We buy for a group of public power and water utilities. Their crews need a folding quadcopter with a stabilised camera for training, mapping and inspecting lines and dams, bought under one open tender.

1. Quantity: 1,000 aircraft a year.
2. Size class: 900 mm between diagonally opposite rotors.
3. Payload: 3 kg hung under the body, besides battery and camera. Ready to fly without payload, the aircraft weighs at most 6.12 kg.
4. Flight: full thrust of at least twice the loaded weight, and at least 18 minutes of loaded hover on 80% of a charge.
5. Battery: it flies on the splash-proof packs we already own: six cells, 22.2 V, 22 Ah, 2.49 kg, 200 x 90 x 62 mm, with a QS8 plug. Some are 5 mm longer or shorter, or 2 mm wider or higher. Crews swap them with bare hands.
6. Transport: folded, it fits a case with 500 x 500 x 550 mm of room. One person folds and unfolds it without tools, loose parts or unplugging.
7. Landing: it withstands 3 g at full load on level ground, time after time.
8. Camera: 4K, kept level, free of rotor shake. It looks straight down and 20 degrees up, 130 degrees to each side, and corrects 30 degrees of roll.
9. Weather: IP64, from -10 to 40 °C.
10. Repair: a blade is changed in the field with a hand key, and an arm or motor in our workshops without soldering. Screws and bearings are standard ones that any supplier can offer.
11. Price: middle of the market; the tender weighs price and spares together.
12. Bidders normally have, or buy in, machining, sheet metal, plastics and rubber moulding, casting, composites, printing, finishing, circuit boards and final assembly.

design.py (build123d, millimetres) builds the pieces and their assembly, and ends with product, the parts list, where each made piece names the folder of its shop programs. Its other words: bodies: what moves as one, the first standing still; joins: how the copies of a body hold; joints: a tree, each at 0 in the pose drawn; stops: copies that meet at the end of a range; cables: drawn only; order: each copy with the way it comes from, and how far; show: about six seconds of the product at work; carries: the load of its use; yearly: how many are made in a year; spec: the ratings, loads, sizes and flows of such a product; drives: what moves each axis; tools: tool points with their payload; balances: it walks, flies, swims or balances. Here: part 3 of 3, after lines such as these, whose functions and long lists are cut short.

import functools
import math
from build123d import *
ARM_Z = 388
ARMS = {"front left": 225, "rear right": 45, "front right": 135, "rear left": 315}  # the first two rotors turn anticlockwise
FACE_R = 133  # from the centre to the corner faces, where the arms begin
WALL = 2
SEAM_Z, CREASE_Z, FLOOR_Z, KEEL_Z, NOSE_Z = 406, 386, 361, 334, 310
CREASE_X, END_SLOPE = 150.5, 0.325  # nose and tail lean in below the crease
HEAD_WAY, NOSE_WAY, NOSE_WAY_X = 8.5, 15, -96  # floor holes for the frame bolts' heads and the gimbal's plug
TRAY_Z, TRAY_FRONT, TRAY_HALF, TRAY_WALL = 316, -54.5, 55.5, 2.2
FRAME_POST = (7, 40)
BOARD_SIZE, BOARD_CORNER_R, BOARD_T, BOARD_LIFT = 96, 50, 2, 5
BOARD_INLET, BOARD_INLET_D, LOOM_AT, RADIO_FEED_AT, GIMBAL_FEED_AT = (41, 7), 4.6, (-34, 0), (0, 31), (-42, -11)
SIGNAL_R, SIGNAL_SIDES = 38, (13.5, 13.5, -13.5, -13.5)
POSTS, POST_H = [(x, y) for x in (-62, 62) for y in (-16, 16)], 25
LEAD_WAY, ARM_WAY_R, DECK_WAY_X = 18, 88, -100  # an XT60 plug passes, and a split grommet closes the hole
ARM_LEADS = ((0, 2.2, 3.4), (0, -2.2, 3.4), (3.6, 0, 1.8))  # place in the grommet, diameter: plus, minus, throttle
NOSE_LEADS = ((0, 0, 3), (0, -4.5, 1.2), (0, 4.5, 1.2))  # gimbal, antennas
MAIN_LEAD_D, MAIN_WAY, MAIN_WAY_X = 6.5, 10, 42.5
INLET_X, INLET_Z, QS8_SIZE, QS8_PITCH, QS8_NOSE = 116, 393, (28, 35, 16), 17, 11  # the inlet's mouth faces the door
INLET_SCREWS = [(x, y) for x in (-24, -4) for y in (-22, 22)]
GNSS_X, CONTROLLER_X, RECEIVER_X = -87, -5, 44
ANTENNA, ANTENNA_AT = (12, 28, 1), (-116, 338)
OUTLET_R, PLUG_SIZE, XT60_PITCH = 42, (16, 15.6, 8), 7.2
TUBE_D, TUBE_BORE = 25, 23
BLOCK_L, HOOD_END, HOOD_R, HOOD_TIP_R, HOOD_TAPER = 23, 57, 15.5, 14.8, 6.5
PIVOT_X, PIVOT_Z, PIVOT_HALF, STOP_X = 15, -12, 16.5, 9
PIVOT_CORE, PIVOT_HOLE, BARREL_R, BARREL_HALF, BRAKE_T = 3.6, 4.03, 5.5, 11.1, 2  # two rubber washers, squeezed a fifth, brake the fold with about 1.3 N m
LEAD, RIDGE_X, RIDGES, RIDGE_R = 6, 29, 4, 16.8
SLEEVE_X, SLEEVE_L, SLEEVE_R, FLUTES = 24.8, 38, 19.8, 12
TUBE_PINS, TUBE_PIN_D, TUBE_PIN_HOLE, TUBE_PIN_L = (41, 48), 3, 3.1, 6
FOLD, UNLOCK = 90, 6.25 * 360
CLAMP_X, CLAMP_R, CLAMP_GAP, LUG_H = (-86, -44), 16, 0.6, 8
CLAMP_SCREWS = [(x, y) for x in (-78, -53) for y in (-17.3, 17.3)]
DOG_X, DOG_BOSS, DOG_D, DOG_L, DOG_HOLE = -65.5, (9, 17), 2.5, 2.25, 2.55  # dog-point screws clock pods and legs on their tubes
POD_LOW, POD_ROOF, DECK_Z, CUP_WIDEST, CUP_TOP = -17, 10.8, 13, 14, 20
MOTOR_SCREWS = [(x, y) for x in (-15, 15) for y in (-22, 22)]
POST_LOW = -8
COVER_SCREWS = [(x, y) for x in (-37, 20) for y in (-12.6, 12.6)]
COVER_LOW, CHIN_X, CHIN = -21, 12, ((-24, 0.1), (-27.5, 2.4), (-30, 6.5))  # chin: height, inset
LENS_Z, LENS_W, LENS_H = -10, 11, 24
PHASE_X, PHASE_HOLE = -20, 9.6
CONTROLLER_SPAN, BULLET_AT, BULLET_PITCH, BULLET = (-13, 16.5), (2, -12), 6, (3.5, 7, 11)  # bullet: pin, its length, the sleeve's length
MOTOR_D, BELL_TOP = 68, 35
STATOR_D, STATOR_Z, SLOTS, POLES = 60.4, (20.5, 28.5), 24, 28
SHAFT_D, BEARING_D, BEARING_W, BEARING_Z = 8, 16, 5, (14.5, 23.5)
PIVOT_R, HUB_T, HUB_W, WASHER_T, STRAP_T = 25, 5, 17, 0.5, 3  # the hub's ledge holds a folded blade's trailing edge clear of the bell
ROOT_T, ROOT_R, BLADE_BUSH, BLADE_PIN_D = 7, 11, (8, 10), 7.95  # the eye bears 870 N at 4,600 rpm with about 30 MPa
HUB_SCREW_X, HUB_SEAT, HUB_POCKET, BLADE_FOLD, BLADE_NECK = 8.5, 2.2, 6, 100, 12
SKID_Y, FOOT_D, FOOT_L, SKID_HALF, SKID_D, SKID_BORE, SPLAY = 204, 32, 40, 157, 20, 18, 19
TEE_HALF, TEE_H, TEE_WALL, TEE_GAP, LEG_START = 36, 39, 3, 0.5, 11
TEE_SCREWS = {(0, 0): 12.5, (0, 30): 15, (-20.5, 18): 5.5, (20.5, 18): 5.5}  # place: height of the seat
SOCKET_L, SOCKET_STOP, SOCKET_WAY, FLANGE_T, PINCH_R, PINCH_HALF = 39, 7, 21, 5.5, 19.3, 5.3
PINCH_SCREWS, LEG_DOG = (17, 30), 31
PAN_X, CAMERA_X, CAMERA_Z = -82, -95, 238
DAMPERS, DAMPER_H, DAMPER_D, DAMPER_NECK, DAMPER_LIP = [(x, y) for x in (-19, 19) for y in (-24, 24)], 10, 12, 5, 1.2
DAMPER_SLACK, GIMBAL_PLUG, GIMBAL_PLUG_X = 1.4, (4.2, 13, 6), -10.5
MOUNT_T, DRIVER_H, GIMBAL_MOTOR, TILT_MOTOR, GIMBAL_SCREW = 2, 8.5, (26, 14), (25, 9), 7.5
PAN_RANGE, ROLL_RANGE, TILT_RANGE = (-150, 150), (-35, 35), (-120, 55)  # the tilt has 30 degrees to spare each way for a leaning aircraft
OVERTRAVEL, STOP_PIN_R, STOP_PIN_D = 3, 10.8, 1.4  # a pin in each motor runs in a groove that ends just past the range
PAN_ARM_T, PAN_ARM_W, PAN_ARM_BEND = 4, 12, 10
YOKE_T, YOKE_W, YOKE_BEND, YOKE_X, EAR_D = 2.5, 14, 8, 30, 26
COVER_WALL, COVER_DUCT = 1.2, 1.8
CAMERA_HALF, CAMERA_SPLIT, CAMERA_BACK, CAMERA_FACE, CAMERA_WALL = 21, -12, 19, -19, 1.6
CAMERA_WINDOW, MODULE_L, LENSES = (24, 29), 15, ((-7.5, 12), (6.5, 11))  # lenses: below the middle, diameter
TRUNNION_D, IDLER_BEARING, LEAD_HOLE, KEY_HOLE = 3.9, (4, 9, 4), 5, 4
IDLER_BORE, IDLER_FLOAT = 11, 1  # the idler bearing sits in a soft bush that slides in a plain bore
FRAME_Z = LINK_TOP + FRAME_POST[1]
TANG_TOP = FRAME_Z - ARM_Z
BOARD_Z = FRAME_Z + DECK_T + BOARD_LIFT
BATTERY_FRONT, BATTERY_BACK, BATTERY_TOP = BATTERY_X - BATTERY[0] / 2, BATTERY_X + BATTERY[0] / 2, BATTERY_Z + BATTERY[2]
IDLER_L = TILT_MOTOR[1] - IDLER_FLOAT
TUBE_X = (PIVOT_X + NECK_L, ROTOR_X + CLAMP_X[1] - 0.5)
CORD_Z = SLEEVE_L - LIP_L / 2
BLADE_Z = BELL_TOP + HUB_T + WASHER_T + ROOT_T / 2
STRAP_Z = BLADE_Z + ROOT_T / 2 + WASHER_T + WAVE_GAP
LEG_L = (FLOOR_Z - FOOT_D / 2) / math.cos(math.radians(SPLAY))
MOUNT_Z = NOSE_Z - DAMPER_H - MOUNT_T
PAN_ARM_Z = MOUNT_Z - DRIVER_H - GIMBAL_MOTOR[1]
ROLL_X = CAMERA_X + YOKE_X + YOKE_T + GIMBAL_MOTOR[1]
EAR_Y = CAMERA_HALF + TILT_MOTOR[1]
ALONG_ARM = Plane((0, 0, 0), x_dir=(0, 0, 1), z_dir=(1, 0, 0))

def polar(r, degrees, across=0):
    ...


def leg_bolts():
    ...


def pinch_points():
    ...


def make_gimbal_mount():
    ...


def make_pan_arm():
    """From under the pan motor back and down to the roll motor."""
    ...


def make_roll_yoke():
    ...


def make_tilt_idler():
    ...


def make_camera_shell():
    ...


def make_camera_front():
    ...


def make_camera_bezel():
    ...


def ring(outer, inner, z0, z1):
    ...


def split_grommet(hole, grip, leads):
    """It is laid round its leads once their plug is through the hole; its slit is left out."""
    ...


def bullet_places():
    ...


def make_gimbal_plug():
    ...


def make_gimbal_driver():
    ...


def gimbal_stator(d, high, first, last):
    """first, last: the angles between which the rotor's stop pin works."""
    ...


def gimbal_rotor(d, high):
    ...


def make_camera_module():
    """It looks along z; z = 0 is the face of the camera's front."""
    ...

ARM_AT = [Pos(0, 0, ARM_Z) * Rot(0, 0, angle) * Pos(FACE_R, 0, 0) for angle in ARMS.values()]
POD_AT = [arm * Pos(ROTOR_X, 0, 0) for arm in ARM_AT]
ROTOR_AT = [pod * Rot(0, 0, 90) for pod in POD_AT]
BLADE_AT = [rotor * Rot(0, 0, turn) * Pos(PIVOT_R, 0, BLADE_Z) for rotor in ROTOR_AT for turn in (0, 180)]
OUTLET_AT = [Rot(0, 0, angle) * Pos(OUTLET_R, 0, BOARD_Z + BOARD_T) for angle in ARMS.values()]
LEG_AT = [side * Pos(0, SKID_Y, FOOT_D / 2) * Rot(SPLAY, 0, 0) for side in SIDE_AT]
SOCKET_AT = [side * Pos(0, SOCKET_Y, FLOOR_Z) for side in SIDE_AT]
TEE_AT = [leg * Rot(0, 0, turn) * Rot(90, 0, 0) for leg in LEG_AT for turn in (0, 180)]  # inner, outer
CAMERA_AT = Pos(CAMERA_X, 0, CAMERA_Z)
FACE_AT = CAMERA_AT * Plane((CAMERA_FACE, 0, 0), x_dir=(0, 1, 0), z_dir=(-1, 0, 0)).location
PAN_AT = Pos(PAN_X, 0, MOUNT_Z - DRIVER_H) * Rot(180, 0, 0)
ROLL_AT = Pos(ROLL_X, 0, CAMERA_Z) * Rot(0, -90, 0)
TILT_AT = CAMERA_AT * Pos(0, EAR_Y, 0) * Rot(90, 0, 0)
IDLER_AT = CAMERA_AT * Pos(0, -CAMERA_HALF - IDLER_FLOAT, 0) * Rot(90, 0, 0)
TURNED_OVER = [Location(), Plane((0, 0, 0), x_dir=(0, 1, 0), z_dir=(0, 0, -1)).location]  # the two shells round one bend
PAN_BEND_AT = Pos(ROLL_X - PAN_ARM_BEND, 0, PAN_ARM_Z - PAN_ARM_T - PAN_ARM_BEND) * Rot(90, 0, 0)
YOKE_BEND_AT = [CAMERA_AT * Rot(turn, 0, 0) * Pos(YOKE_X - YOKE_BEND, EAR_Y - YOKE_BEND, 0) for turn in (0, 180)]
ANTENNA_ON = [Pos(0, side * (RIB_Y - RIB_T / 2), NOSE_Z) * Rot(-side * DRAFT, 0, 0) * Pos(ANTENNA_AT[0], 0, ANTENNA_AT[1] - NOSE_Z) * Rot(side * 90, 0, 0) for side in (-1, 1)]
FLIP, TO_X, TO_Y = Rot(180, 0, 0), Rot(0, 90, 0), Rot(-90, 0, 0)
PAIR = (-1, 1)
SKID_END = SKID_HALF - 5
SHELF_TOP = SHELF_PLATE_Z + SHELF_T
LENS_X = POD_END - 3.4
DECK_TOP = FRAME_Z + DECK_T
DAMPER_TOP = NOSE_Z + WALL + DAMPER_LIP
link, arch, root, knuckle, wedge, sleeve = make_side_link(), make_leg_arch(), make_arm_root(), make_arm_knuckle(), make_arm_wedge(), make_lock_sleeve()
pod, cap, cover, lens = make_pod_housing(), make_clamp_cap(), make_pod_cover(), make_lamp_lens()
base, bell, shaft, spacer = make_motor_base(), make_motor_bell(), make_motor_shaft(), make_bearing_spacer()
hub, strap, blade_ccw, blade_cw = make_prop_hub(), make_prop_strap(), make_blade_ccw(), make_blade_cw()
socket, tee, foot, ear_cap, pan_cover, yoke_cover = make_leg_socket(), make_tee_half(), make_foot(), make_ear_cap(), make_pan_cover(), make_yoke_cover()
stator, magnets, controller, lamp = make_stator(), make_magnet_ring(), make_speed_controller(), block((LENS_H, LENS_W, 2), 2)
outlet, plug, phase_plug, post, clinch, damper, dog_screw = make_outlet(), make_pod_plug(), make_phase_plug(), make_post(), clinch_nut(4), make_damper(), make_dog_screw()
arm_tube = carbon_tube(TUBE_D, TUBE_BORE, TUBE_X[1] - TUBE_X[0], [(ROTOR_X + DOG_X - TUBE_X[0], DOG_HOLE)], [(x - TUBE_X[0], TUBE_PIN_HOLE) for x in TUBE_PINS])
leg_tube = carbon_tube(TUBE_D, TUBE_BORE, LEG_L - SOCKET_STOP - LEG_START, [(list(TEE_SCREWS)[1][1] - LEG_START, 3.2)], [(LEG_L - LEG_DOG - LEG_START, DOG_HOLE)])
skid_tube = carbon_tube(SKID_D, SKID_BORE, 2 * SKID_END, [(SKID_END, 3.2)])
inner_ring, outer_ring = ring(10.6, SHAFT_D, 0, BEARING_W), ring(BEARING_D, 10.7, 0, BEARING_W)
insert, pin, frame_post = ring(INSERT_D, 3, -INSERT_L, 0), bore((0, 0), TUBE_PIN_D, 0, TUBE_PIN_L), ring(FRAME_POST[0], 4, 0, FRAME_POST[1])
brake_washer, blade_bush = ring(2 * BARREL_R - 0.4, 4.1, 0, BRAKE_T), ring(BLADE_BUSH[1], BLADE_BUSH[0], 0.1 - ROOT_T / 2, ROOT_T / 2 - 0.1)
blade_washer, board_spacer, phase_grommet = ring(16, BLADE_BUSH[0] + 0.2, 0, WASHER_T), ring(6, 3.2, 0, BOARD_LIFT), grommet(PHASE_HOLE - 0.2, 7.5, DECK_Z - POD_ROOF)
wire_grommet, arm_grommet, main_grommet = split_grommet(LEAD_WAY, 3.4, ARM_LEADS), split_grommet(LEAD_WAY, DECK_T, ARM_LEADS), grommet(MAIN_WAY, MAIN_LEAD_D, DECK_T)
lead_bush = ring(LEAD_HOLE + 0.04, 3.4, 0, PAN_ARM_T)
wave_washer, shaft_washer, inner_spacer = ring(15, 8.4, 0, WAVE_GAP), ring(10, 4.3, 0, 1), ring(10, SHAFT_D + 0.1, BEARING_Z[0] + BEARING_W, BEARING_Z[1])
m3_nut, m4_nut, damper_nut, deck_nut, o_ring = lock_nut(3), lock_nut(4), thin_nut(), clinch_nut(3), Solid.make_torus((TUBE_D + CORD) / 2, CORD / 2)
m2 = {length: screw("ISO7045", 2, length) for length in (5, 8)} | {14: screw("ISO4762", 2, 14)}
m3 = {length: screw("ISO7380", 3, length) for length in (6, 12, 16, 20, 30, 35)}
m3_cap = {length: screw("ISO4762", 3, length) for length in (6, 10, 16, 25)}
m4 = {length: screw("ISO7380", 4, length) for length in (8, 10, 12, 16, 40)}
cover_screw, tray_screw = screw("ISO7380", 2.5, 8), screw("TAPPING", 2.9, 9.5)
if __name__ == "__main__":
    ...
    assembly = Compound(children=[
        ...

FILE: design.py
        *[arm * Pos(PIVOT_X, 0, PIVOT_Z) * Rot(side * 90, 0, 0) * Pos(0, 0, BARREL_HALF) * brake_washer for arm in ARM_AT for side in PAIR],  # Brake washer
        *[arm * Pos(TUBE_X[0], 0, 0) * TO_X * Rot(0, 0, -90) * arm_tube for arm in ARM_AT],  # Arm tube
        *[arm * wedge for arm in ARM_AT],  # Arm wedge
        *[arm * Pos(x, 0, 0.5 - HOOD_R) * pin for arm in ARM_AT for x in TUBE_PINS],  # Tube pin
        *[arm * Pos(SLEEVE_X, 0, 0) * ALONG_ARM.location * sleeve for arm in ARM_AT],  # Lock sleeve
        *[arm * Pos(SLEEVE_X + CORD_Z, 0, 0) * TO_X * o_ring for arm in ARM_AT],  # Sleeve ring
        *[at * pod for at in POD_AT],  # Pod housing
        *[at * FLIP * cap for at in POD_AT],  # Clamp cap
        *[at * Pos(x, y, LUG_H) * m3_cap[16] for at in POD_AT for x, y in CLAMP_SCREWS],  # Clamp screw
        *[at * way * Pos(DOG_X, 0, TUBE_D / 2) * dog_screw for at in POD_AT for way in (Rot(), FLIP)],  # Dog screw
        *[at * cover for at in POD_AT],  # Pod cover
        *[at * Pos(x, y, COVER_LOW + 1.5) * FLIP * cover_screw for at in POD_AT for x, y in COVER_SCREWS],  # Cover screw
        *[at * Pos(LENS_X, 0, LENS_Z) * TO_X * lens for at in POD_AT],  # Lamp lens
        *[at * Pos(LENS_X - 3.2, 0, LENS_Z) * TO_X * lamp for at in POD_AT],  # Lamp
        *[at * controller for at in POD_AT],  # Speed controller
        *[at * Pos(BULLET_AT[0], y, z) * TO_X * phase_plug for at in POD_AT for y, z in bullet_places()],  # Phase plug
        *[at * Pos(PHASE_X, 0, POD_ROOF) * phase_grommet for at in POD_AT],  # Phase grommet
        *[at * Pos(CLAMP_X[1] - 0.1, 0, 0) * TO_X * wire_grommet for at in POD_AT],  # Wire grommet
        *[at * base for at in POD_AT],  # Motor base
        *[at * Pos(x, y, POST_LOW) * FLIP * m3_cap[25] for at in POD_AT for x, y in MOTOR_SCREWS],  # Motor screw
        *[at * stator for at in POD_AT],  # Stator
        *[at * Pos(0, 0, z) * outer_ring for at in POD_AT for z in BEARING_Z],  # Bearing outer ring
        *[at * Pos(0, 0, z) * inner_ring for at in POD_AT for z in BEARING_Z],  # Bearing inner ring
        *[at * Pos(0, 0, BEARING_Z[0] + BEARING_W) * spacer for at in POD_AT],  # Bearing spacer
        *[at * inner_spacer for at in POD_AT],  # Inner spacer
        *[at * bell for at in ROTOR_AT],  # Motor bell
        *[at * magnets for at in ROTOR_AT],  # Magnet ring
        *[at * shaft for at in ROTOR_AT],  # Motor shaft
        *[at * Pos(0, 0, BEARING_Z[0] - 1) * shaft_washer for at in ROTOR_AT],  # Shaft washer
        *[at * Pos(0, 0, BEARING_Z[0] - 1) * FLIP * m4[8] for at in ROTOR_AT],  # Shaft screw
        *[at * Pos(0, 0, BELL_TOP) * hub for at in ROTOR_AT],  # Prop hub
        *[at * Pos(side * HUB_SCREW_X, 0, BELL_TOP + HUB_SEAT) * m3_cap[6] for at in ROTOR_AT for side in PAIR],  # Hub screw
        *[at * Pos(0, 0, STRAP_Z) * strap for at in ROTOR_AT],  # Prop strap
        *[at * blade_ccw for at in BLADE_AT[:4]],  # Blade CCW
        *[at * blade_cw for at in BLADE_AT[4:]],  # Blade CW
        *[at * blade_bush for at in BLADE_AT],  # Blade bush
        *[at * Pos(0, 0, z) * blade_washer for at in BLADE_AT for z in (-ROOT_T / 2 - WASHER_T, ROOT_T / 2)],  # Blade washer
        *[at * Pos(0, 0, ROOT_T / 2 + WASHER_T) * wave_washer for at in BLADE_AT],  # Wave washer
        *[at * Pos(0, 0, STRAP_Z + STRAP_T - BLADE_Z) * m4[12] for at in BLADE_AT],  # Blade bolt
        *[at * socket for at in SOCKET_AT],  # Leg socket
        *[Pos(x, y, FLOOR_Z - FLANGE_T) * FLIP * m4[16] for x, y in leg_bolts()],  # Socket screw
        *[leg * Pos(0, TUBE_D / 2, LEG_L - LEG_DOG) * TO_Y * dog_screw for leg in LEG_AT],  # Dog screw
        *[at * Pos(p) * Pos(-PINCH_HALF - 0.15, 0, 0) * TO_X * FLIP * m3[16] for at in SOCKET_AT for p in pinch_points()],  # Pinch screw
        *[at * Pos(p) * Pos(PINCH_HALF + 0.15, 0, 0) * TO_X * m3_nut for at in SOCKET_AT for p in pinch_points()],  # Pinch nut
        *[leg * Pos(0, 0, LEG_START) * leg_tube for leg in LEG_AT],  # Leg tube
        *[leg * Pos(-SKID_END, 0, 0) * TO_X * skid_tube for leg in LEG_AT],  # Skid tube
        *[at * tee for at in TEE_AT],  # Tee half
        *[at * Pos(x, y, seat) * m3[30] for at in TEE_AT[1::2] for (x, y), seat in list(TEE_SCREWS.items())[:1]],  # Skid screw
        *[at * Pos(x, y, seat) * m3[35] for at in TEE_AT[1::2] for (x, y), seat in list(TEE_SCREWS.items())[1:2]],  # Leg screw
        *[at * Pos(x, y, seat) * m3[16] for at in TEE_AT[1::2] for (x, y), seat in list(TEE_SCREWS.items())[2:]],  # Gusset screw
        *[at * Pos(x, y, seat) * m3_nut for at in TEE_AT[::2] for (x, y), seat in TEE_SCREWS.items()],  # Tee nut
        *[leg * Rot(0, side * 90, 0) * Pos(0, 0, SKID_HALF - FOOT_L) * foot for leg in LEG_AT for side in PAIR],  # Foot
        Pos(NOSE_WAY_X, 0, NOSE_Z) * split_grommet(NOSE_WAY, WALL, NOSE_LEADS[:1]),  # Nose grommet-1
        *[Pos(PAN_X + x, y, NOSE_Z - DAMPER_H) * damper for x, y in DAMPERS],  # Damper
        *[Pos(PAN_X + x, y, DAMPER_TOP) * m3[20] for x, y in DAMPERS],  # Damper screw
        *[Pos(PAN_X + x, y, MOUNT_Z - DAMPER_LIP - DAMPER_SLACK) * FLIP * damper_nut for x, y in DAMPERS],  # Damper nut
        Pos(PAN_X, 0, MOUNT_Z) * make_gimbal_mount(),  # Gimbal mount-1
        Pos(PAN_X, 0, MOUNT_Z - DRIVER_H) * make_gimbal_driver(),  # Gimbal driver-1
        Pos(PAN_X + GIMBAL_PLUG_X, 0, MOUNT_Z) * make_gimbal_plug(),  # Gimbal plug-1
        *[Pos(PAN_X, side * GIMBAL_SCREW, MOUNT_Z + MOUNT_T) * m2[14] for side in PAIR],  # Mount screw
        PAN_AT * gimbal_stator(*GIMBAL_MOTOR, *PAN_RANGE),  # Gimbal stator-1
        PAN_AT * gimbal_rotor(*GIMBAL_MOTOR),  # Gimbal rotor-1
        ROLL_AT * gimbal_stator(*GIMBAL_MOTOR, *(90 - angle for angle in ROLL_RANGE[::-1])),  # Roll stator-1
        ROLL_AT * Rot(0, 0, 90) * gimbal_rotor(*GIMBAL_MOTOR),  # Roll rotor-1
        Pos(PAN_X, 0, PAN_ARM_Z) * make_pan_arm(),  # Pan arm-1
        *[PAN_BEND_AT * half * pan_cover for half in TURNED_OVER],  # Pan cover
        *[at * Pos(0, side * GIMBAL_SCREW, PAN_ARM_T) * m2[8] for at in (PAN_AT * Pos(0, 0, GIMBAL_MOTOR[1]), ROLL_AT * FLIP) for side in PAIR],  # Pan arm screw
        CAMERA_AT * make_roll_yoke(),  # Roll yoke-1
        *[at * half * yoke_cover for at in YOKE_BEND_AT for half in TURNED_OVER],  # Yoke cover
        *[at * lead_bush for at in (Pos(PAN_X, 0, PAN_ARM_Z - PAN_ARM_T), CAMERA_AT * Pos(YOKE_X, 0, 0) * TO_X)],  # Lead bush
        *[at * Pos(0, side * GIMBAL_SCREW, YOKE_T) * m2[5] for at in (ROLL_AT * Rot(0, 0, 90) * Pos(0, 0, GIMBAL_MOTOR[1]), TILT_AT * FLIP, IDLER_AT * Pos(0, 0, IDLER_L)) for side in PAIR],  # Yoke screw
        *[CAMERA_AT * Rot(side * 90, 0, 0) * Pos(0, 0, EAR_Y + YOKE_T) * Rot(0, 0, -side * 90) * ear_cap for side in PAIR],  # Ear cap
        TILT_AT * gimbal_stator(*TILT_MOTOR, *(-angle for angle in TILT_RANGE[::-1])),  # Tilt stator-1
        TILT_AT * gimbal_rotor(*TILT_MOTOR),  # Tilt rotor-1
        *[TILT_AT * Pos(0, side * GIMBAL_SCREW, TILT_MOTOR[1] + CAMERA_WALL + 0.55) * m2[5] for side in PAIR],  # Shell screw
        IDLER_AT * make_tilt_idler(),  # Tilt idler-1
        IDLER_AT * ring(IDLER_BORE + 0.1, IDLER_BEARING[1] - 0.1, 0, IDLER_BEARING[2]),  # Idler bush-1
        IDLER_AT * ring(IDLER_BEARING[1], 5.7, 0, IDLER_BEARING[2]),  # Idler outer ring-1
        IDLER_AT * ring(5.6, IDLER_BEARING[0], 0, IDLER_BEARING[2]),  # Idler inner ring-1
        CAMERA_AT * make_camera_shell(),  # Camera shell-1
        CAMERA_AT * make_camera_front(),  # Camera front-1
        FACE_AT * make_camera_module(),  # Camera module-1
        FACE_AT * make_camera_bezel(),  # Camera bezel-1
    ])


# The product
UP, DOWN, AFT, AHEAD, LEFT, RIGHT = [0, 0, 1], [0, 0, -1], [1, 0, 0], [-1, 0, 0], [0, -1, 0], [0, 1, 0]


def point(place, *at):
    return [round(v, 3) for v in (place * Pos(*at)).position]


def way(place, *toward):
    return [round(v, 5) for v in ((place * Pos(*toward)).position - place.position).normalized()]


def copies(name, count, k=0):
    """The k-th set of so many copies."""
    return [f"{name}-{k * count + i + 1}" for i in range(count)]


def put(names, toward=None, travel=30, **more):
    return {"put": [names] if isinstance(names, str) else names, **({"from": toward, "travel": travel} if toward else {}), **more}


def group(name, steps, toward, travel):
    return [{"group": name, "steps": steps}, put("@" + name, toward, travel)]


def tapped(d, pitch, *spans):
    return [{"male": False, "d": d, "pitch": pitch, "from": list(a), "to": list(b)} for a, b in spans]


def motor_threads(z0, z1):
    return tapped(2, 0.4, *(((0, side * GIMBAL_SCREW, z0), (0, side * GIMBAL_SCREW, z1)) for side in PAIR))


def made(name, material, finish, **more):
    return {name: {"folder": name.lower().replace(" ", "_"), "material": material, "finish": finish, **more}}


def bought(name, what, finish=None, **more):
    return {name: {"bought": what, **({"finish": finish} if finish else {}), **more}}


NYLON, GREY, BLACK, PAINTED, ANODISED, CARBON, STAINLESS = "PA6-GF30", "#3a3a3c plastic", "#161617 plastic", "#141415 paint", "#141415 anodised", "#333335 plastic", "stainless steel"
LIFT_MOTOR_NAME = f"frameless brushless motor 6008, {SLOTS} slots, {POLES} poles, 250 rpm/V, 22.2 V 900 W"
PAN_MOTOR_NAME, ROLL_MOTOR_NAME, TILT_MOTOR_NAME = (
    f"brushless gimbal motor {d} x {long} with encoder and CAN driver built in, hollow shaft, end stops {last - first + 2 * OVERTRAVEL} degrees apart, 12 V 3 W"
    for (d, long), (first, last) in ((GIMBAL_MOTOR, PAN_RANGE), (GIMBAL_MOTOR, ROLL_RANGE), (TILT_MOTOR, TILT_RANGE)))
pieces = {
    **made("Chassis", NYLON, GREY), **made("Canopy", "PC-ABS", GREY), **made("Canopy gasket", "foam", "#2a2a2b rubber"),
    **made("Battery tray", NYLON, GREY), **made("Battery door", NYLON, GREY),
    **made("Nose pad", "foam", "black rubber"), **made("Door pad", "foam", "black rubber"), **made("Roof pad", "foam", "black rubber"),
    **made("Side link", "aluminium 5052-H32", "aluminium"), **made("Deck", "aluminium 5052-H32", "aluminium"), **made("Avionics shelf", "aluminium 5052-H32", "aluminium"),
    **made("Leg arch", "aluminium 5052-H32", "aluminium"), **made("Power board", "FR4", "blue plastic"),
    **made("Arm root", NYLON, BLACK), **made("Arm knuckle", NYLON, BLACK), **made("Arm wedge", NYLON, BLACK), **made("Lock sleeve", NYLON, BLACK),
    **made("Pod housing", "aluminium A380", PAINTED), **made("Clamp cap", "aluminium A380", PAINTED), **made("Pod cover", NYLON, BLACK), **made("Lamp lens", "PC", "clear"),
    **made("Motor base", "aluminium 6061-T6", ANODISED), **made("Motor bell", "aluminium 6061-T6", ANODISED),
    **made("Motor shaft", "stainless steel 420", STAINLESS), **made("Bearing spacer", "aluminium 6061-T6", "aluminium"),
    **made("Prop hub", "aluminium 6061-T6", ANODISED), **made("Prop strap", "aluminium 6061-T6", ANODISED),
    **made("Blade CCW", NYLON, GREY), **made("Blade CW", NYLON, GREY),
    **made("Leg socket", "aluminium A380", PAINTED), **made("Tee half", NYLON, BLACK), **made("Foot", "foam", "black rubber"),  # firm EVA foam
    **made("Gimbal mount", "aluminium 5052-H32", ANODISED), **made("Pan arm", "aluminium 5052-H32", ANODISED), **made("Roll yoke", "aluminium 5052-H32", ANODISED),
    **made("Tilt idler", "aluminium 6061-T6", ANODISED), **made("Ear cap", "PC-ABS", BLACK), **made("Pan cover", "PC-ABS", BLACK), **made("Yoke cover", "PC-ABS", BLACK),
    **made("Camera shell", "PC-ABS", BLACK), **made("Camera front", "PC-ABS", BLACK), **made("Camera bezel", "PC-ABS", "#e6cf1e plastic"),
    **bought("Arm tube", "roll-wrapped 3K carbon tube 25 x 23", CARBON, material="carbon fibre", grams=28),
    **bought("Leg tube", "roll-wrapped 3K carbon tube 25 x 23, leg length", CARBON, material="carbon fibre", grams=41),
    **bought("Skid tube", "roll-wrapped 3K carbon tube 20 x 18", CARBON, material="carbon fibre", grams=28),
    **bought("Battery", "lithium polymer battery 6S 22.2 V 22 Ah 25C, splash-proof, with protection board and thermistor", "#2b3440 plastic", grams=2490),
    **bought("Pull strap", "self-adhesive polyester battery pull strap 20 mm", "orange plastic", material="fabric", grams=7),
    **bought("Battery plug", "QS8-S anti-spark plug 110 A, 180 A peak", BLACK, grams=24),
    **bought("Battery inlet", "QS8-S flanged socket 110 A, 180 A peak", BLACK, grams=28, threads=tapped(3, 0.5, *(((x, y, FRAME_Z - INLET_Z), (x, y, FRAME_Z - INLET_Z - 6)) for x, y in INLET_SCREWS))),
    **bought("Pod outlet", "XT60PW board socket 60 A", "yellow plastic", grams=4), **bought("Pod plug", "XT60 plug 60 A", "yellow plastic", grams=4),
    **bought("Flight controller", "flight controller with inertial sensors and barometer, 5 V 2.5 W", "#d86a1c plastic", grams=45),
    **bought("Damping pad", "self-adhesive damping foam 3 mm", "grey rubber", material="foam", grams=1),
    **bought("Satellite receiver", "RTK GNSS receiver with antenna and compass, 5 V 1 W", BLACK, grams=35),
    **bought("Radio link", "control and video radio air unit with Ethernet and two antenna sockets, 12 V 3 W", BLACK, grams=30),
    **bought("Breather", "self-adhesive vent membrane 20 x 0.3 for a 12 mm hole, IP64, 12 l/min at 70 mbar", "white plastic", grams=0.1),
    **bought("Antenna", "self-adhesive 2.4 GHz flat antenna with coax and U.FL plug", BLACK, grams=1),
    **bought("Speed controller", "sensorless brushless speed controller 6S 40 A, 60 A peak, with a current limit, potted", "#25303a plastic", grams=38),
    **bought("Phase plug", "3.5 mm bullet plug with sleeve, 45 A", "red plastic", grams=0.8),
    **bought("Lamp", "LED navigation lamp module 5 V 0.5 W", "white plastic", grams=2),
    **bought("Stator", LIFT_MOTOR_NAME, "copper", grams=115),
    **bought("Magnet ring", LIFT_MOTOR_NAME, "blackened steel", grams=52),
    **bought("Bearing outer ring", "BEARING 688"), **bought("Bearing inner ring", "BEARING 688"), **bought("Idler outer ring", "BEARING 684"), **bought("Idler inner ring", "BEARING 684"),
    **bought("Blade washer", "PTFE shim washer 16 x 8.2 x 0.5", "white plastic", material="PTFE", grams=0.2),
    **bought("Blade bush", "knurled bronze bush 8 x 10 x 6.8", "bronze", material="phosphor bronze", grams=1.7),
    **bought("Gimbal driver", "three-axis gimbal controller with regulator, CAN, serial and Ethernet, 22.2 V 15 W", BLACK, grams=10), **bought("Gimbal plug", "JST GH plug, 8 pins", "white plastic", grams=0.3),
    **bought("Gimbal stator", PAN_MOTOR_NAME, ANODISED, grams=12, threads=motor_threads(0, GIMBAL_MOTOR[1] / 2)),
    **bought("Gimbal rotor", PAN_MOTOR_NAME, ANODISED, grams=9, threads=motor_threads(GIMBAL_MOTOR[1], GIMBAL_MOTOR[1] / 2 + 0.2)),
    **bought("Roll stator", ROLL_MOTOR_NAME, ANODISED, grams=12, threads=motor_threads(0, GIMBAL_MOTOR[1] / 2)),
    **bought("Roll rotor", ROLL_MOTOR_NAME, ANODISED, grams=9, threads=motor_threads(GIMBAL_MOTOR[1], GIMBAL_MOTOR[1] / 2 + 0.2)),
    **bought("Tilt stator", TILT_MOTOR_NAME, ANODISED, grams=7, threads=motor_threads(0, TILT_MOTOR[1] / 2)),
    **bought("Tilt rotor", TILT_MOTOR_NAME, ANODISED, grams=5, threads=motor_threads(TILT_MOTOR[1], TILT_MOTOR[1] / 2 + 0.2)),
    **bought("Camera module", "twin-lens 4K camera module with inertial sensor, CAN and Ethernet, 12 V 2 W", "#1d2127 plastic", grams=22),
    **bought("Damper", "hollow silicone gimbal damping ball 12 x 10, 0.6 N/mm", "black rubber", material="silicone", grams=0.6),  # four carry 0.17 kg at 19 Hz; the slack screws through them only catch the gimbal if one tears
    **bought("Idler bush", "silicone bearing bush 11 x 9 x 4", "black rubber", material="silicone", grams=0.2),
    **bought("Brake washer", "nitrile rubber washer 10.6 x 4.1 x 2, 70 Shore A", "black rubber", material="rubber NBR", grams=0.2),
    **bought("Frame post", "knurled round spacer 7 x 40, M4 tapped through", "aluminium", material="aluminium 6061-T6", grams=3, threads=tapped(4, 0.7, ((0, 0, 0), (0, 0, FRAME_POST[1])))),
    **bought("Dog screw", "ISO 4028 dog-point set screw M4 x 6", "#1b1b1c paint", material="stainless steel 304", grams=0.4, threads=[{"male": True, "d": 4, "pitch": 0.7, "from": [0, 0, 6 - DOG_L], "to": [0, 0, 0]}]),
    **bought("Shelf post", "hexagon spacer M3 x 25, tapped through", "aluminium", material="aluminium 6061-T6", grams=1.3, threads=tapped(3, 0.5, ((0, 0, 0), (0, 0, POST_H)))),
    **bought("Board spacer", "nylon spacer 6 x 3.2 x 5", "white plastic", material="PA6", grams=0.1),
    **bought("Lead bush", "silicone cable bush 5 x 3.4 x 4", "black rubber", material="silicone", grams=0.1),
    **bought("Thumb screw", "captive knurled thumb screw M3 x 12, waisted", STAINLESS, grams=2.6, threads=[{"male": True, "d": 3, "pitch": 0.5, "from": [0, 0, -7], "to": [0, 0, -12]}]),
    **bought("Insert", "INSERT M3x5"), **bought("Clinch nut", "CLINCH M4"), **bought("Tube pin", "ISO2338 3x6", STAINLESS),
    **bought("Deck nut", "CLINCH M3"), **bought("Sleeve ring", "ORING 25x1.5", material="rubber EPDM"),
    **bought("Wave washer", "wave washer 8.4 x 15 x 0.3, free height 1.3, 130 N at 0.7", STAINLESS, grams=0.3),
    **bought("Shaft washer", "plain washer 10 x 4.3 x 1", STAINLESS, grams=0.5), **bought("Inner spacer", "ground bearing spacer 8 x 10 x 4", STAINLESS, grams=0.8),
}
for name, what, grams in (("Phase grommet", "rubber grommet for a 9.5 mm hole", 0.3), ("Main grommet", "rubber grommet for a 10 mm hole", 0.3), ("Nose grommet", "split rubber grommet for a 15 mm hole", 1),
                          ("Wire grommet", "split rubber grommet for an 18 mm hole in a 3.4 mm wall, three leads", 1.6), ("Arm grommet", "split rubber grommet for an 18 mm hole, three leads", 1),
                          ("Deck grommet", "split rubber grommet for an 18 mm hole, one lead and two coax", 1)):
    pieces |= bought(name, what, "black rubber", material="rubber EPDM", grams=grams)
for standard, names in {"ISO7380 M3x6": ["Post screw", "Inlet screw", "Deck screw"], "ISO7380 M3x12": ["Board screw"], "ISO7380 M3x16": ["Pinch screw", "Gusset screw"], "ISO7380 M3x30": ["Skid screw"],
                        "ISO7380 M3x35": ["Leg screw"], "ISO7380 M4x8": ["Shaft screw"], "ISO7380 M4x10": ["Frame bolt"], "ISO7380 M4x12": ["Blade bolt"], "ISO7380 M4x16": ["Socket screw"],
                        "ISO7380 M4x40": ["Pivot bolt"], "ISO7380 M2.5x8": ["Cover screw"], "ISO4762 M3x6": ["Hub screw"], "ISO4762 M2x14": ["Mount screw"],
                        "ISO7045 M2x5": ["Yoke screw", "Shell screw"], "ISO7045 M2x8": ["Pan arm screw"], "TAPPING 2.9x9.5": ["Tray screw"],
                        "ISO10511 M3": ["Pinch nut", "Tee nut"], "ISO10511 M4": ["Pivot nut"]}.items():
    for name in names:
        pieces |= bought(name, standard, STAINLESS)
for name, standard in (("Canopy screw", "ISO4762 M3x10"), ("Clamp screw", "ISO4762 M3x16"), ("Motor screw", "ISO4762 M3x25"), ("Damper screw", "ISO7380 M3x20"), ("Damper nut", "ISO4035 M3")):
    pieces |= bought(name, standard, "#1b1b1c paint")

BLADES = copies("Blade CCW", 4) + copies("Blade CW", 4)
bodies, joints, stops, drives, cables, arm_steps = {"frame": ["Chassis-1"]}, [], [], [], [], []
# Screws that run in metal without a nylon lock go in with thread locker, which also seals them in the deck and has no join here
# The blade bolts are bought with a nylon patch, and are new each time
joins = [["Battery plug-1", "Battery inlet-1", "press"], ["Pull strap-1", "Battery-1", "glue"], ["Nose grommet-1", "Chassis-1", "snap"], ["Canopy gasket-1", "Deck-1", "glue"],
         ["Damping pad-1", "Avionics shelf-1", "glue"], ["Flight controller-1", "Damping pad-1", "glue"], ["Satellite receiver-1", "Avionics shelf-1", "glue"], ["Radio link-1", "Avionics shelf-1", "glue"],
         ["Camera module-1", "Camera front-1", "glue"], ["Camera front-1", "Camera shell-1", "glue"], ["Camera bezel-1", "Camera front-1", "glue"], ["Gimbal plug-1", "Gimbal driver-1", "press"],
         ["Idler outer ring-1", "Idler bush-1", "press"], ["Idler bush-1", "Tilt idler-1", "press"], ["Idler inner ring-1", "Camera shell-1", "glue"],
         ["Lead bush-1", "Pan arm-1", "press"], ["Lead bush-2", "Roll yoke-1", "press"], *([*pair, "press"] for pair in zip(copies("Damper screw", 4), copies("Damper", 4)))]
DECK_GROMMETS = ["Deck grommet-1", *copies("Arm grommet", 4), *copies("Main grommet", 2)]
for names, other, how in ((copies("Insert", 8), "Chassis-1", "press"), (copies("Nose pad", 2) + copies("Antenna", 2), "Chassis-1", "glue"), (copies("Door pad", 2), "Battery door-1", "glue"),
                          (copies("Roof pad", 4) + ["Breather-1"], "Deck-1", "glue"), (copies("Deck nut", 13)[10:], "Deck-1", "press"), (DECK_GROMMETS, "Deck-1", "snap"),
                          (copies("Damper", 4), "Chassis-1", "snap"), (copies("Damper", 4), "Gimbal mount-1", "snap"),
                          (copies("Ear cap", 2) + copies("Yoke cover", 4), "Roll yoke-1", "glue"), (copies("Pan cover", 2), "Pan arm-1", "glue")):
    joins += [[name, other, how] for name in names]


def cable(d, colour, *through):
    cables.append({"d": d, "finish": colour + " rubber", "through": [[body, point(place, *at), way(place, *toward)] for body, place, at, toward in through]})

for k, corner in enumerate(ARMS):
    one = lambda name: f"{name}-{k + 1}"
    some = lambda name, count: copies(name, count, k)
    arm_at, pod_at, arm, rotor, lock = ARM_AT[k], POD_AT[k], f"{corner} arm", f"{corner} rotor", f"{corner} lock"
    outward, inward, across, back = way(arm_at, 1, 0, 0), way(arm_at, -1, 0, 0), way(arm_at, 0, 1, 0), way(arm_at, 0, -1, 0)
    outers, inners, washers, blades = some("Bearing outer ring", 2), some("Bearing inner ring", 2), some("Blade washer", 4), BLADES[2 * k:2 * k + 2]
    pins, brakes, dogs, bullets, bushes, posts = some("Tube pin", 2), some("Brake washer", 2), some("Dog screw", 2), some("Phase plug", 3), some("Blade bush", 2), some("Frame post", 4)
    bodies[arm] = [*map(one, ("Arm knuckle", "Arm tube", "Arm wedge", "Pod housing", "Clamp cap", "Pod cover", "Lamp lens", "Lamp", "Speed controller", "Phase grommet", "Wire grommet", "Motor base", "Stator", "Bearing spacer")),
                   *outers, *pins, *brakes, *dogs, *bullets, *some("Clamp screw", 4), *some("Cover screw", 4), *some("Motor screw", 4)]
    bodies[f"{corner} sleeve"] = [one("Lock sleeve"), one("Sleeve ring")]
    bodies[rotor] = [*map(one, ("Motor bell", "Magnet ring", "Motor shaft", "Shaft washer", "Shaft screw", "Inner spacer", "Prop hub", "Prop strap")), *inners, *washers, *some("Wave washer", 2),
                     *some("Hub screw", 2), *some("Blade bolt", 2)]
    joins += [[one(a), one(b), how] for a, b, how in (("Arm tube", "Arm knuckle", "glue"), ("Arm wedge", "Arm tube", "glue"), ("Pod housing", "Arm tube", "clamp"), ("Lamp lens", "Pod housing", "glue"),
                                                      ("Lamp", "Lamp lens", "glue"), ("Speed controller", "Pod housing", "glue"), ("Phase grommet", "Pod housing", "snap"), ("Stator", "Motor base", "glue"),
                                                      ("Magnet ring", "Motor bell", "press"), ("Magnet ring", "Motor bell", "glue"), ("Motor shaft", "Motor bell", "press"), ("Pod plug", "Pod outlet", "press"),
                                                      ("Wire grommet", "Pod housing", "snap"))]
    joins += [[one("Pod outlet"), "Power board-1", "solder"], *([name, bush, "press"] for name, bush in zip(blades, bushes))]
    joins += [[name, one(other), how] for names, other, how in ((outers, "Motor base", "glue"), (pins, "Arm knuckle", "glue"), (brakes, "Arm knuckle", "glue"), (bullets, "Speed controller", "press"),
                                                                (posts, "Arm root", "press")) for name in names]
    joints += [{"name": f"{corner} fold", "type": "hinge", "on": "frame", "moves": arm, "at": point(arm_at, PIVOT_X, 0, PIVOT_Z), "axis": across, "range": [0, FOLD],
                "after": {lock: UNLOCK}, "holds_by": [one("Lock sleeve"), one("Arm root")]},  # unlocked, the brake washers let it sink slowly
               {"name": lock, "type": "screw", "on": arm, "moves": f"{corner} sleeve", "at": point(arm_at, SLEEVE_X, 0, 0), "axis": outward, "pitch": LEAD, "range": [0, UNLOCK],
                "comes_out": True},  # the thread lets go after four turns; the sleeve slides the rest, and its O-ring holds it there
               {"name": rotor, "type": "hinge", "on": arm, "moves": rotor, "at": point(pod_at, 0, 0, BEARING_Z[1]), "axis": UP if k < 2 else DOWN}]
    stops += [{"joint": f"{corner} fold", "at": at, "between": [one(name), one("Arm root")]} for at, name in ((0, "Arm tube"), (FOLD, "Arm knuckle"))]
    stops.append({"joint": lock, "at": 0, "between": [one("Lock sleeve"), one("Arm root")]})
    drives.append({"joint": rotor, "by": [one("Stator"), one("Magnet ring")], "rated": 0.7, "peak": 1.5, "speed": 4600 * 6, "brake": False})  # 22 N at 2,900 rpm and 0.6 N m, 55 N at 4,600 rpm and 1.5 N m
    for i, name in enumerate(blades):
        joint = f"{corner} blade {i + 1}"
        bodies[joint] = [name, bushes[i]]
        joints.append({"name": joint, "type": "hinge", "on": rotor, "moves": joint, "at": point(BLADE_AT[2 * k + i], 0, 0, 0), "axis": (UP, DOWN)[i], "range": [-BLADE_FOLD, BLADE_FOLD],
                       "holds_by": [washers[2 * i + 1], name]})
        stops += [{"joint": joint, "at": side * BLADE_FOLD, "between": [name, one("Prop hub")]} for side in PAIR]

    motor = [put(one("Motor base")), put(one("Stator"), UP), put([outers[1], inners[1]], DOWN), put([one("Bearing spacer"), one("Inner spacer")], DOWN), put([outers[0], inners[0]], DOWN),
             *group(f"{corner} bell", [put(one("Motor bell")), put(one("Motor shaft"), UP), put(one("Magnet ring"), DOWN)], UP, 30),
             put(one("Shaft washer"), DOWN), put(one("Shaft screw"), DOWN)]
    propeller = [put(one("Prop hub")), put(washers[::2], UP), *(step for name, bush in zip(blades, bushes) for step in group(f"bushed {name}", [put(name), put(bush, UP, 10)], UP, 20)),
                 put(washers[1::2], UP), put(some("Wave washer", 2), UP), put(one("Prop strap"), UP), put(some("Blade bolt", 2), UP)]
    pod_unit = [put(one("Pod housing")), put(one("Phase grommet"), UP), *group(f"{corner} motor", motor, UP, 30), put(some("Motor screw", 4), DOWN, 40),
                put(one("Speed controller"), DOWN, 40), put(one("Wire grommet"), inward, 50), put(bullets, path=[[8 * v for v in inward], [0, 0, -15]]),
                *group(f"{corner} lamp", [put(one("Lamp lens")), put(one("Lamp"), inward, 10)], DOWN, 30), put(one("Pod cover"), DOWN), put(some("Cover screw", 4), DOWN)]
    tube = [put(one("Arm knuckle")), put(brakes[0], across, 10), put(brakes[1], back, 10), put(one("Arm tube"), outward, 40), put(one("Arm wedge"), DOWN, 10), put(pins, DOWN, 10)]
    arm_steps += group(f"{corner} arm unit", [
        put(one("Arm root")), put(posts, UP, 45), *group(f"{corner} tube", tube, DOWN, 50), put(one("Pivot bolt"), across, 50), put(one("Pivot nut"), back, 12),
        {"group": lock, "steps": [put(one("Lock sleeve")), put(one("Sleeve ring"), outward, 10)]}, put("@" + lock, outward, 255, lead=LEAD, at=point(arm_at, SLEEVE_X, 0, 0)),
        *group(f"{corner} pod", pod_unit, outward, 50), put(dogs[0], UP, 10), put(one("Clamp cap"), DOWN), put(some("Clamp screw", 4), UP), put(dogs[1], DOWN, 10),
        *group(f"{corner} propeller", propeller, UP, 20), put(some("Hub screw", 2), UP)], UP, 60)
    arm_steps.append(put(some("Frame bolt", 4), DOWN, 15))

    level_way, plug_z, way_x = (1, 0, 0), BOARD_Z + BOARD_T + PLUG_SIZE[2] / 2 - ARM_Z, ARM_WAY_R - FACE_R
    aside = SIGNAL_SIDES[k]
    for (x, y, d), colour in zip(ARM_LEADS, ("red", "black", "white")):  # each lead hangs in a loop under the deck, which pays out as the arm folds
        start = (OUTLET_R + 20 - FACE_R, math.copysign(XT60_PITCH / 2, y), plug_z) if y else (SIGNAL_R - FACE_R, aside, plug_z + 3)
        lead_in = [("frame", arm_at, start, (1, 0, 0.4)), ("frame", arm_at, (way_x - 12 + x, start[1] * 0.6, 34 + 2 * x), level_way)]
        end = (math.copysign(8, y), 4) if y else (11, -3)
        cable(d, colour, *lead_in, ("frame", arm_at, (way_x + x, y, TANG_TOP), DOWN), ("frame", arm_at, (way_x - 2 + x, y, -3), DOWN), ("frame", arm_at, (-34, y, -17 + x), level_way),
              ("frame", arm_at, (-8, y, x - 2), (1, 0, 0.3)), ("frame", arm_at, (6, y, x - 1), level_way), (arm, arm_at, (PIVOT_X + 14, y, x - 1), level_way),
              (arm, pod_at, (-70, y, -x), level_way), (arm, pod_at, (-40, y, -x), level_way), (arm, pod_at, (-26, *end), (1, end[0] / 40, 0)), (arm, pod_at, (CONTROLLER_SPAN[0], *end), level_way))
    for turn, (y, z), colour in zip((240, 0, 120), bullet_places(), ("orange", "blue", "yellow")):
        gx, gy = polar(2, turn)
        cable(3.4, colour, (arm, pod_at, (PHASE_X + gx, gy, STATOR_Z[0] - 2.5), DOWN), (arm, pod_at, (PHASE_X + gx, gy, POD_ROOF - 1), DOWN),
              (arm, pod_at, (PHASE_X - 3 + gx, y * 0.6, -2), DOWN), (arm, pod_at, (BULLET_AT[0] - BULLET[2], y, z), level_way))
    cable(1.5, "white", (arm, pod_at, (CONTROLLER_SPAN[1], 0, -4), level_way), (arm, pod_at, (LENS_X - 3.2, 0, -4), level_way))

frame_steps, leg_steps = [], []
for k, leg_at in enumerate(LEG_AT):
    one = lambda name: f"{name}-{k + 1}"
    along, out, inboard, fore, aft = way(leg_at, 0, 0, 1), way(leg_at, 0, 1, 0), way(leg_at, 0, -1, 0), way(leg_at, -1, 0, 0), way(leg_at, 1, 0, 0)
    halves, feet = copies("Tee half", 2, k), copies("Foot", 2, k)
    link_nuts, foot_nuts, top_nuts = copies("Clinch nut", 2, 4 + k), copies("Clinch nut", 4, k), copies("Deck nut", 5, k)
    joins += [[one("Leg socket"), one("Leg tube"), "clamp"], *([name, one("Skid tube"), "press"] for name in feet),
              *([name, one("Side link"), "press"] for name in link_nuts), *([name, one("Leg arch"), "press"] for name in foot_nuts + top_nuts)]
    frame_steps = group(f"link {k + 1}", [put(one("Side link")), put(link_nuts, UP, 10)], UP, 60) + frame_steps
    frame_steps += group(f"arch {k + 1}", [put(one("Leg arch")), put(foot_nuts, UP, 10), put(top_nuts, DOWN, 10)], UP, 60)
    leg_steps += group(f"leg {k + 1}", [
        put(halves[0]), put([one("Skid tube"), one("Leg tube")], out), put(halves[1], out), put([one("Skid screw"), one("Leg screw"), *copies("Gusset screw", 2, k)], out, 40),
        put(copies("Tee nut", 4, k), inboard, 12), put(feet[0], fore, 40), put(feet[1], aft, 40),
        put(one("Leg socket"), along, 40), put(f"Dog screw-{2 * len(ARMS) + k + 1}", out, 10), put(copies("Pinch screw", 2, k), fore), put(copies("Pinch nut", 2, k), aft, 12)], DOWN, 60)
    leg_steps.append(put(copies("Socket screw", 4, k), DOWN, 20))

yoke_screws, arm_screws = copies("Yoke screw", 6), copies("Pan arm screw", 4)
bodies["pan arm"] = ["Pan arm-1", "Gimbal rotor-1", "Roll stator-1", "Lead bush-1", *arm_screws, *copies("Pan cover", 2)]
bodies["yoke"] = ["Roll yoke-1", "Roll rotor-1", "Tilt stator-1", "Tilt idler-1", "Idler bush-1", "Idler outer ring-1", "Lead bush-2", *yoke_screws, *copies("Ear cap", 2), *copies("Yoke cover", 4)]
bodies["camera"] = ["Camera shell-1", "Camera front-1", "Camera module-1", "Camera bezel-1", "Tilt rotor-1", "Idler inner ring-1", *copies("Shell screw", 2)]
for name, on, moves, at, axis, reach, by in (("pan", "frame", "pan arm", [PAN_X, 0, PAN_ARM_Z], UP, PAN_RANGE, ["Gimbal stator-1", "Gimbal rotor-1"]),
                                             ("roll", "pan arm", "yoke", [ROLL_X, 0, CAMERA_Z], AFT, ROLL_RANGE, ["Roll stator-1", "Roll rotor-1"]),
                                             ("tilt", "yoke", "camera", [CAMERA_X, 0, CAMERA_Z], RIGHT, TILT_RANGE, ["Tilt stator-1", "Tilt rotor-1"])):
    joints.append({"name": name, "type": "hinge", "on": on, "moves": moves, "at": at, "axis": axis, "range": reach})
    drives.append({"joint": name, "by": by, "rated": 0.015 if name == "tilt" else 0.03, "peak": 0.03 if name == "tilt" else 0.06, "speed": 90, "brake": False})

camera_steps = [put("Camera shell-1"), put(["Tilt stator-1", "Tilt rotor-1"], RIGHT), put(copies("Shell screw", 2), path=[[0, -8, 0], [-30, 0, 0]]),
                *group("idler", [put("Tilt idler-1"), put("Idler bush-1", RIGHT, 10), put(["Idler outer ring-1", "Idler inner ring-1"], RIGHT, 10)], LEFT, 10),
                *group("camera face", [put("Camera front-1"), put("Camera module-1", AFT), put("Camera bezel-1", AHEAD, 10)], AHEAD, 30)]
gimbal_steps = [put("Pan arm-1"), put("Lead bush-1", UP, 10), put(["Gimbal stator-1", "Gimbal rotor-1"], UP), put(arm_screws[:2], DOWN, 12), put(["Roll stator-1", "Roll rotor-1"], AHEAD), put(arm_screws[2:], AFT, 12),
                put("Roll yoke-1", AHEAD), put(yoke_screws[:2], AHEAD, 10), put("Lead bush-2", AHEAD, 10), *group("camera head", camera_steps, AHEAD, 50), put(yoke_screws[2:4], RIGHT, 10), put(yoke_screws[4:], LEFT, 10),
                put("Ear cap-1", RIGHT, 10), put("Ear cap-2", LEFT, 10), put(["Yoke cover-1", "Yoke cover-4"], UP, 12), put(["Yoke cover-2", "Yoke cover-3"], DOWN, 12),
                put("Pan cover-1", LEFT, 12), put("Pan cover-2", RIGHT, 12), put("Gimbal driver-1", UP), put("Gimbal mount-1", UP), put(copies("Mount screw", 2), UP),
                put("Gimbal plug-1", UP, 10), put(copies("Damper", 4), UP)]
deck_steps = [put("Deck-1"), put(copies("Deck nut", 13)[10:], DOWN, 10), put(DECK_GROMMETS[-2:], UP, 10), put("Battery inlet-1", DOWN), put(copies("Inlet screw", 4), UP),
              put(copies("Shelf post", 4), UP), put(copies("Post screw", 4), DOWN, 10), put(copies("Roof pad", 4), DOWN, 10), put("Breather-1", UP, 10)]
door_way = Vector(END_SLOPE, 0, 1) * 2.4
order = [put("Chassis-1"), put(copies("Insert", 6), UP, 10), put(copies("Insert", 2, 3), AFT, 15), put(copies("Nose pad", 2), AFT, 5), put("Antenna-1", RIGHT, 10), put("Antenna-2", LEFT, 10),
         *frame_steps, *leg_steps, put("Nose grommet-1", UP, 10), *group("gimbal", gimbal_steps, DOWN, 20), put(copies("Damper screw", 4), UP, 110), put(copies("Damper nut", 4), DOWN, 8),
         put("Battery tray-1", DOWN, 20), put(copies("Tray screw", 6), DOWN), *arm_steps,
         *group("deck", deck_steps, UP, 40), put(copies("Frame bolt", 16, 1), UP, 15), put(copies("Deck screw", 9), UP, 10), put(DECK_GROMMETS[:-2], UP, 10),
         put(copies("Board spacer", 4), UP), *group("board", [put("Power board-1"), put(copies("Pod outlet", 4), UP)], UP, 30), put(copies("Board screw", 4), UP),
         *(put(f"Pod plug-{k + 1}", way(at, 1, 0, 0), 10) for k, at in enumerate(OUTLET_AT)),
         put("Avionics shelf-1", UP), put(copies("Post screw", 4, 1), UP, 10), put(["Damping pad-1", "Satellite receiver-1", "Radio link-1"], UP), put("Flight controller-1", UP),
         put("Canopy gasket-1", UP, 60), put("Canopy-1", UP, 60), put(copies("Canopy screw", 6), UP),
         *group("pack", [put("Battery-1"), put("Pull strap-1", LEFT, 60)], AFT, 250), put("Battery plug-1", AFT, 50),
         {"group": "door", "steps": [put("Battery door-1"), put(copies("Door pad", 2), AHEAD, 10)]}, put("@door", path=[list(door_way), [50, 0, 0]]), put(copies("Thumb screw", 2), AFT, 15)]

# Supply rails and signals
#   22.2 V, 45 A in hover, 160 A peak: battery, QS8 anti-spark plug (the isolator), inlet, two 8 AWG leads, planes of the power board.
#   22.2 V, 40 A peak each: two 1 milliohm shunts (0.4 W each) and an outlet, J2 to J5, two 14 AWG leads through each arm, speed controller, three bullet plugs and phase leads, stator.
#     At 250 rpm/V and 0.095 ohm, full throttle ends at 4,600 rpm, 1.5 N m and 40 A; the controller's limit keeps it there on a full pack.
#   5 V, 2 A: fuse F1, step-down U1, loom J10 to the flight controller, which feeds the satellite receiver.
#   12 V, 0.5 A: fuse F2, step-down U2, header J11 (JST XH) to the radio link alone.
#   22.2 V, 1 A: fuse F3, header J12 (JST EH), gimbal lead to the gimbal driver, which makes 12 V for its motors and the camera. All three fuses are fed ahead of the shunts.
#   Throttle pulses: flight controller, loom, headers J6 to J9 (JST PH), one signal lead through each arm. Each speed controller feeds its lamp.
#   Gimbal lead, eight cores: supply from J12, serial commands from the flight controller, Ethernet video to the radio link.
#   Through each gimbal joint, eight cores: 12 V, CAN and two Ethernet pairs. Each motor commutates itself from its own encoder; the camera's inertial sensor reports on CAN.
#   Radio: serial lead to the flight controller, and two coax leads to the antennas in the nose, below the metal deck.
#   The battery has its own protection; the motor rails have no fuse, which would stop a rotor in flight, but each arm still needs one that passes 40 A and opens only at a short.
#   There is no stop button: the radio disarms the flight controller, and each speed controller stops when its pulses fail.
HERE, BOARD_TOP = Location(), BOARD_Z + BOARD_T
on_frame = lambda *spots: [("frame", HERE, at, toward) for at, toward in spots]
plug_x, plug_low = INLET_X + QS8_SIZE[0] - 8, INLET_Z - QS8_SIZE[2] / 2
for side, colour, pack_y, sag in ((-1, "red", -38, (126, -27, 356)), (1, "black", -29, (130, -8, 349))):  # the pack's leads hang slack behind it
    y, pin_y = side * BOARD_INLET[1], side * QS8_PITCH / 2
    cable(MAIN_LEAD_D, colour, *on_frame(((BATTERY_BACK, pack_y, 372 - 4 * side), (1, 0.1, -0.7)), (sag, (0.4, 1, 0)), ((plug_x, pin_y, plug_low), UP)))
    cable(MAIN_LEAD_D, colour, *on_frame(((INLET_X - QS8_SIZE[0], pin_y, INLET_Z), AHEAD), ((BOARD_INLET[0] + 21, y, INLET_Z - 1), AHEAD), ((BOARD_INLET[0], y, BOARD_Z), UP)))
cable(3, "grey", *on_frame(((*LOOM_AT, BOARD_TOP + 6), UP), ((-39, 0, SHELF_TOP), UP), ((CONTROLLER_X - 23, 0, SHELF_TOP + 11), AFT)))
cable(2.5, "black", *on_frame(((GNSS_X + 21, 7, SHELF_TOP + 6), AFT), ((CONTROLLER_X - 23, 10, SHELF_TOP + 11), AFT)))
cable(2.5, "black", *on_frame(((RECEIVER_X - 13, 0, SHELF_TOP + 7), AHEAD), ((CONTROLLER_X + 23, 0, SHELF_TOP + 8), AHEAD)))
cable(2, "red", *on_frame(((*RADIO_FEED_AT, BOARD_TOP + 6), UP), ((18, 31, SHELF_TOP + 5), AFT), ((RECEIVER_X - 10, 31, SHELF_TOP + 5), AFT), ((RECEIVER_X, 20, SHELF_TOP + 5), LEFT)))
fork = ((-86, 0, BOARD_TOP + 9), AFT)  # the gimbal lead parts here into three tails
cable(3, "black", *on_frame(((PAN_X + GIMBAL_PLUG_X, 0, MOUNT_Z + GIMBAL_PLUG[2]), (-0.5, 0, 1)), ((NOSE_WAY_X, 0, NOSE_Z + WALL), (-0.2, 0, 1)), ((DECK_WAY_X, 0, 335), UP), ((DECK_WAY_X, 0, DECK_TOP + 2), UP), fork))
cable(2, "red", *on_frame(fork, ((-52, -8, BOARD_TOP + 12), AFT), ((*GIMBAL_FEED_AT, BOARD_TOP + 6), DOWN)))
cable(1.8, "grey", *on_frame(fork, ((-58, -5, BOARD_TOP + 11), AFT), ((-46, -7, SHELF_TOP), UP), ((CONTROLLER_X - 23, -10, SHELF_TOP + 11), AFT)))
cable(2, "blue", *on_frame(fork, ((-72, -25, BOARD_TOP + 13), (1, -0.6, 0.2)), ((-30, -28, SHELF_TOP + 5), AFT), ((RECEIVER_X - 14, -28, SHELF_TOP + 5), AFT), ((RECEIVER_X - 6, -20, SHELF_TOP + 5), RIGHT)))
for side, at, (x, y, d) in zip(PAIR, ANTENNA_ON, NOSE_LEADS[1:]):
    cable(d, "grey", *on_frame((point(at, 0, side * ANTENNA[1] / 2, ANTENNA[2]), UP), ((DECK_WAY_X + x, y, FRAME_Z - 8), UP), ((DECK_WAY_X + x, y, DECK_TOP + 2), UP), ((-80, side * 30, BOARD_TOP + 12), (1, side * 0.4, 0.2)),
                               ((-30, side * 34, SHELF_TOP + 9), AFT), ((RECEIVER_X - 4, side * 34, SHELF_TOP + 9), AFT), ((RECEIVER_X + 7, side * 20, SHELF_TOP + 7), (0, -side, 0))))
duct = COVER_DUCT / 2
under = PAN_ARM_Z - PAN_ARM_T - duct
for by, colour in ((-0.65, "red"), (0.65, "black")):  # two bundles side by side: 12 V with CAN and one Ethernet pair, 0 V with the other pair
    cable(1.2, colour, ("frame", HERE, (PAN_X, by, MOUNT_Z - DRIVER_H), DOWN), ("pan arm", HERE, (PAN_X - 0.6, by, under + 3), DOWN), ("pan arm", HERE, (PAN_X + 4.5, by, under - 1), AFT),
          ("pan arm", HERE, (PAN_X + EAR_D / 2, by, under), AFT), ("pan arm", PAN_BEND_AT, (0, PAN_ARM_BEND - duct, -by), AFT), ("pan arm", PAN_BEND_AT, (PAN_ARM_BEND - duct, 0, -by), LEFT),
          ("pan arm", HERE, (ROLL_X - duct, by, CAMERA_Z + GIMBAL_MOTOR[0] / 2), DOWN))
    cable(1.2, colour, ("pan arm", HERE, (ROLL_X - 1, 0, CAMERA_Z + by), AHEAD), ("yoke", CAMERA_AT, (YOKE_X + 2.5, -0.6, by), AHEAD), ("yoke", CAMERA_AT, (YOKE_X - 2.2, 4.5, by), RIGHT),
          ("yoke", CAMERA_AT, (YOKE_X - duct, EAR_D / 2, by), RIGHT), ("yoke", YOKE_BEND_AT[0], (YOKE_BEND - duct, 0, by), RIGHT), ("yoke", YOKE_BEND_AT[0], (0, YOKE_BEND - duct, by), AHEAD),
          ("yoke", CAMERA_AT, (TILT_MOTOR[0] / 2, EAR_Y - duct, by), AHEAD))
    cable(1.2, colour, ("yoke", CAMERA_AT, (0, EAR_Y - 1, by), LEFT), ("camera", CAMERA_AT, (0, 18, by), LEFT), ("camera", CAMERA_AT, (4, 10, by), LEFT),
          ("camera", CAMERA_AT, (CAMERA_FACE + CAMERA_WALL + MODULE_L, 4, by), AHEAD))

spin = lambda turns: {f"{corner} rotor": 360 * turns for corner in ARMS}
product = {
    "name": "Folding 900 mm quadcopter with gimbal camera",
    "yearly": 1000,
    "balances": True,
    "pieces": pieces, "bodies": bodies, "joins": joins, "joints": joints, "stops": stops, "drives": drives, "cables": cables, "order": order,
    "tools": [{"on": "Chassis-1", "at": [0, 0, TRAY_Z], "payload_kg": 3}],  # the payload hangs under the bay from four M4 nuts in the side links
    "carries": [{"on": copies("Side link", 2), "newtons": 30}],
    "show": [{"move": {**spin(3), "pan": 70, "tilt": -35, "roll": 20}, "seconds": 1.4, "steady": True},
             {"move": {**spin(6), "pan": -85, "tilt": -85, "roll": -20}, "seconds": 1.4, "steady": True},
             {"move": {**spin(7), "pan": 0, "tilt": 0, "roll": 0}, "seconds": 0.8},
             {"move": {**{f"{corner} blade {i}": 88 for corner in ARMS for i in (1, 2)}, **{f"{corner} lock": UNLOCK for corner in ARMS}}, "seconds": 1.2},
             {"move": {f"{corner} fold": FOLD for corner in ARMS}, "seconds": 1.4}],
    "spec": {"grams": 6120,
             "volts": 22.2,
             "ip": 64,
             "loads": [{"on": "Pod housing-1", "newtons": 55, "way": UP, "at": point(POD_AT[0], 0, 0, DECK_Z)},  # a rotor's thrust at peak torque
                       {"on": "Skid tube-1", "newtons": 130, "way": UP, "at": point(LEG_AT[0], 0, 0, 0)}]},  # one leg's share of a 3 g landing at 9 kg
}
